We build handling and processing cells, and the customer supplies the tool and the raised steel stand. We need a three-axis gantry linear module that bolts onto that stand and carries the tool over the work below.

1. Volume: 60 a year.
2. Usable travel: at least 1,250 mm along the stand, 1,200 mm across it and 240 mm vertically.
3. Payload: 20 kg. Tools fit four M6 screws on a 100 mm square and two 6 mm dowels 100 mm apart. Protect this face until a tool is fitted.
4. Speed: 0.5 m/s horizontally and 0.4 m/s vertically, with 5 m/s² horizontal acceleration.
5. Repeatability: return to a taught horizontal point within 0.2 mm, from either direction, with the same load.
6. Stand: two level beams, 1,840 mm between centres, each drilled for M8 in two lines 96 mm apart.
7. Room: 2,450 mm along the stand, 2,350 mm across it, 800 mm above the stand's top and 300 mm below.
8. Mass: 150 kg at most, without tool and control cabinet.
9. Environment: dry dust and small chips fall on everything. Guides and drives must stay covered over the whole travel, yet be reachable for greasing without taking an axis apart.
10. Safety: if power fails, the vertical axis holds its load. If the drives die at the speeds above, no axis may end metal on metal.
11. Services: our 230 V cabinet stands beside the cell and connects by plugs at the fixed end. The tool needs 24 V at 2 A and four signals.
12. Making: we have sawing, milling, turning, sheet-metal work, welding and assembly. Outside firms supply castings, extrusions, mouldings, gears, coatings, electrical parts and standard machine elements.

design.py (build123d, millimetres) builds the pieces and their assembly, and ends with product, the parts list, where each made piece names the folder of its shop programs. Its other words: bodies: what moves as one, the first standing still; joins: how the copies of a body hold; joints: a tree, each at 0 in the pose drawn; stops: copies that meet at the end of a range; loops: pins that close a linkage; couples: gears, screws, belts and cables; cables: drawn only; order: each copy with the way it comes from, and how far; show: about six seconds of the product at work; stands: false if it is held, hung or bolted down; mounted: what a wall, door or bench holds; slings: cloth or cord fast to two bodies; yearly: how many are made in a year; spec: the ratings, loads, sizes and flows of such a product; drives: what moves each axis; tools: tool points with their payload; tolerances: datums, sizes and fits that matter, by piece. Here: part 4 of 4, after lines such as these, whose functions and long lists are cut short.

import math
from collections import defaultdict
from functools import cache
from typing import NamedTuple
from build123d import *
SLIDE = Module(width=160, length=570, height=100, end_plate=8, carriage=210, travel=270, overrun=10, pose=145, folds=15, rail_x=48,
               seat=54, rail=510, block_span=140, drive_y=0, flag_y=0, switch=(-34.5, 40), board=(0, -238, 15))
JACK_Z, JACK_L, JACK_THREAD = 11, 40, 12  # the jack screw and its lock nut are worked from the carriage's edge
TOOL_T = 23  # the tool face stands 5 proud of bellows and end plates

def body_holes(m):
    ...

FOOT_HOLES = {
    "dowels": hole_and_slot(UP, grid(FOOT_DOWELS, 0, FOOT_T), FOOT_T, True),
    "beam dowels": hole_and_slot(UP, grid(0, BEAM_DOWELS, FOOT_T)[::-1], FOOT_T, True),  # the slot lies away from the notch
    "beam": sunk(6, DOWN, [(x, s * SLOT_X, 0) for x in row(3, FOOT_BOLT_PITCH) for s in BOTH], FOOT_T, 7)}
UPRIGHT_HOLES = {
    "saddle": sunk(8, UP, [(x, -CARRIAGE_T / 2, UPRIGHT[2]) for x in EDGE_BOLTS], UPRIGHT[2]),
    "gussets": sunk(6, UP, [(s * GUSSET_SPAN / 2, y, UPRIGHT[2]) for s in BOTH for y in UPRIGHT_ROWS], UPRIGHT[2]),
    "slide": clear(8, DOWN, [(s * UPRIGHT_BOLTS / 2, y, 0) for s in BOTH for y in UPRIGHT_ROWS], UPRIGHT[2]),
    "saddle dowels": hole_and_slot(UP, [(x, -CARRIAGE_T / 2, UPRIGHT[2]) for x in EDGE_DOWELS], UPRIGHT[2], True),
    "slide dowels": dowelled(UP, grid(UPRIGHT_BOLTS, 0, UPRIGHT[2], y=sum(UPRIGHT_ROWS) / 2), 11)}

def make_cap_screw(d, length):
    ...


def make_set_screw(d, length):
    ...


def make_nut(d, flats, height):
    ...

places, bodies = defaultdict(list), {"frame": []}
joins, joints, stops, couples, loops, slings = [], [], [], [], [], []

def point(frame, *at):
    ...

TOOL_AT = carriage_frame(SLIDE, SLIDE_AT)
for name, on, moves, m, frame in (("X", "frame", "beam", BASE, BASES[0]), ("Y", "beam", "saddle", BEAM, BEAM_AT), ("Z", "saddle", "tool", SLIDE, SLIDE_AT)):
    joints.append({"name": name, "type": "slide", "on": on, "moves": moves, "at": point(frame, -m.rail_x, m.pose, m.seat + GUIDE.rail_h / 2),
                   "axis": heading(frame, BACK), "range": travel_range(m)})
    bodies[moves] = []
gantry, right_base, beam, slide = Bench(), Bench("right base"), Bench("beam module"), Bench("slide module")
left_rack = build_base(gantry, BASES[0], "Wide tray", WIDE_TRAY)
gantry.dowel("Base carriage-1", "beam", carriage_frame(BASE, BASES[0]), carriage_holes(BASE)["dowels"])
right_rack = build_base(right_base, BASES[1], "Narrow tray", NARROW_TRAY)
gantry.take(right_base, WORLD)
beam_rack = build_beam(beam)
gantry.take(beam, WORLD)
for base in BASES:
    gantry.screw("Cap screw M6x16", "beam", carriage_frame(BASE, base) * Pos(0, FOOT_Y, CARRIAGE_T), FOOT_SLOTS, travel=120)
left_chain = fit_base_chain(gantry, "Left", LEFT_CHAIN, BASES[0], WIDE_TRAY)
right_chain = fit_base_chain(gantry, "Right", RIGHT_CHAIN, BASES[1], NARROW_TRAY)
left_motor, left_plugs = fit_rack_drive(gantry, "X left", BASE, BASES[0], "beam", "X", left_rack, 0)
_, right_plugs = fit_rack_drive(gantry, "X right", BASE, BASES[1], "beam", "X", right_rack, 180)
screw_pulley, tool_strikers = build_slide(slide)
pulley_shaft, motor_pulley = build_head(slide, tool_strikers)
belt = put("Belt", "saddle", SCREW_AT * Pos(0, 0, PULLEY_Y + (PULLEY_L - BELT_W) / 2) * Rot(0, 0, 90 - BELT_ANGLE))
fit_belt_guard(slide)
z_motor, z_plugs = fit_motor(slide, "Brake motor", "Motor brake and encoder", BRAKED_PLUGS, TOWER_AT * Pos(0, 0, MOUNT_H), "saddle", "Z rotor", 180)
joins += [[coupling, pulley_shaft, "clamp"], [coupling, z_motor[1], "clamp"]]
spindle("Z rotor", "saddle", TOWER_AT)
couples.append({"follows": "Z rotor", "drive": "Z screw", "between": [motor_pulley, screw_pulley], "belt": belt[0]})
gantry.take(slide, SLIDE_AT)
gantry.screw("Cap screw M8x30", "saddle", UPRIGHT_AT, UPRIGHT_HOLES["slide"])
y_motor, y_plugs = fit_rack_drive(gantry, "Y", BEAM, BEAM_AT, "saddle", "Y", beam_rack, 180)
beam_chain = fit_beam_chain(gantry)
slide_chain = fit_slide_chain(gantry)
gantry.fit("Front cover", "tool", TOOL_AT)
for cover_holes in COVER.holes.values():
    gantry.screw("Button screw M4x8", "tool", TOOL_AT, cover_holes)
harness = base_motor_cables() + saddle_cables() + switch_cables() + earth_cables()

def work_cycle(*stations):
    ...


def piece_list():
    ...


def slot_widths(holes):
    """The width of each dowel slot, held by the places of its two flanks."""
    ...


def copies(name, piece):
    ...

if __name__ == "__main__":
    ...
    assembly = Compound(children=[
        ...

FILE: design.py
        *copies("Cap screw M4x16", make_cap_screw(4, 16)),  # Cap screw M4x16
        *copies("Cap screw M4x20", make_cap_screw(4, 20)),  # Cap screw M4x20
        *copies("Cap screw M4x25", make_cap_screw(4, 25)),  # Cap screw M4x25
        *copies("Cap screw M5x12", make_cap_screw(5, 12)),  # Cap screw M5x12
        *copies("Cap screw M5x16", make_cap_screw(5, 16)),  # Cap screw M5x16
        *copies("Cap screw M5x20", make_cap_screw(5, 20)),  # Cap screw M5x20
        *copies("Cap screw M5x30", make_cap_screw(5, 30)),  # Cap screw M5x30
        *copies("Cap screw M5x40", make_cap_screw(5, 40)),  # Cap screw M5x40
        *copies("Cap screw M6x12", make_cap_screw(6, 12)),  # Cap screw M6x12
        *copies("Cap screw M6x16", make_cap_screw(6, 16)),  # Cap screw M6x16
        *copies("Cap screw M6x20", make_cap_screw(6, 20)),  # Cap screw M6x20
        *copies("Cap screw M6x25", make_cap_screw(6, 25)),  # Cap screw M6x25
        *copies("Cap screw M6x40", make_cap_screw(6, 40)),  # Cap screw M6x40
        *copies("Cap screw M8x20", make_cap_screw(8, 20)),  # Cap screw M8x20
        *copies("Cap screw M8x30", make_cap_screw(8, 30)),  # Cap screw M8x30
        *copies("Set screw M4x6", make_set_screw(4, 6)),  # Set screw M4x6
        *copies("Set screw M5x40", make_set_screw(5, JACK_L)),  # Set screw M5x40
        *copies("Nut M5", make_nut(5, 8, 4.7)),  # Nut M5
    ])

product = {
    "name": "Three-axis rack gantry with bellows",
    "yearly": 60,
    "pieces": piece_list(),
    "bodies": bodies,
    "joins": joins,
    "joints": joints,
    "stops": stops,
    "loops": loops,
    "couples": couples,
    "slings": slings,
    # X and Y: 1.27 N m x 10 x 0.95 on a pitch radius of 20 is 600 N a motor, for 93 kg on X and 47 kg on Y with the payload; each rotor adds 12 kg.
    # A gearbox gives 12 N m, 36 at peak; its shaft bears 640 N at 28 from the flange, and 1520 N in the hardest start.
    # X has two motors, held in step by the controller; its rating is their sum and "by" names only the left one
    # Z: 1.27 N m on a lead of 10, at 0.88 for belt and screw, is 700 N for 245 N of weight; the brake holds 3.3 times that weight.
    # The belt is set to 120 N a span and may pull 265 N; the weight asks 25 N of it and the peak 240 N, which presses a pulley's key with 50 MPa.
    # The ranges run from buffer to buffer, and Z is parked on its upper one. Between the limit switches lie 1400 x 1350 x 270.
    "drives": [{"joint": "X", "by": left_motor, "rated": 1200, "peak": 3600, "speed": 628},
               {"joint": "Y", "by": y_motor, "rated": 600, "peak": 1800, "speed": 628},
               {"joint": "Z", "by": z_motor, "rated": 700, "peak": 2100, "speed": 500, "brake": True}],
    "tools": [{"on": "Tool carriage-1", "at": point(TOOL_AT, 0, 0, TOOL_T), "payload_kg": 20}],
    # The cabinet (230 V, 2.5 kVA: 16 A breaker, controller, four servo drives, fused 24 V 3 A supply, two-channel stop circuit) plugs into the two base sockets
    #   and the two bases' M12 plugs. Its stop button, a limit switch or 1 mm between the X motors brakes all four drives, then takes their torque off
    #   and drops the brake's supply. The axes can crush: the user's fence is part of that circuit.
    # Earth, 1.5 mm2: from each socket to a lug on its tray and base, and through the chains to lugs on beam and saddle. The rear trays, the tray arms
    #   and the beam's trays are bonded by toothed washers. All of these screws go dry into bare threads.
    # Motors, 3 x 200 V, 2.8 A, 8.4 A peak, chain cable 4 x 0.5 mm2 with earth: drive 1, left socket and chain, left X motor; drive 2, right socket and chain,
    #   right X motor; drives 3 and 4, left socket, left chain, beam tray and beam chain, Y and Z motors.
    # Encoders, 5 V 0.2 A from their drives: one shielded cable beside each motor's.
    # Z brake, 24 V 0.3 A from drive 4's brake relay: a cable 2 x 0.5 mm2 and a plug of its own, beside the Z motor's.
    # Switches, 24 V 60 mA a module: three leads to its junction board, and five cores from there to the controller's inputs;
    #   the bases' through their front end plates to the M12 plugs, the beam's and the slide's through the chains to the left socket.
    # Tool, from the left socket through three chains: 24 V 2 A to an M12 plug, and four signals to loose cores.
    "cables": harness,
    # All other screws in metal go in with medium thread-locker. The right foot's are tightened last, after a run from end to end
    "order": gantry.steps,
    "show": work_cycle((0, 0, -278), (-48, 0, -12), (1348, -688, -12), (1348, -688, -278), (600, 658, -12), (0, 0, -12)),
    "tolerances": {"Beam foot": slot_widths(FOOT_HOLES), "Upright": slot_widths(UPRIGHT_HOLES), "Slide body": slot_widths(body_holes(SLIDE))},
    "stands": False,
    "mounted": ["Base body-1", "Base body-2"],  # by M8 slot nuts on the user's frame
    "spec": {"grams": 135000, "loads": [{"on": "Tool carriage-1", "newtons": 200, "way": [0, 0, -1], "at": point(TOOL_AT, 0, 0, TOOL_T)}]},
}
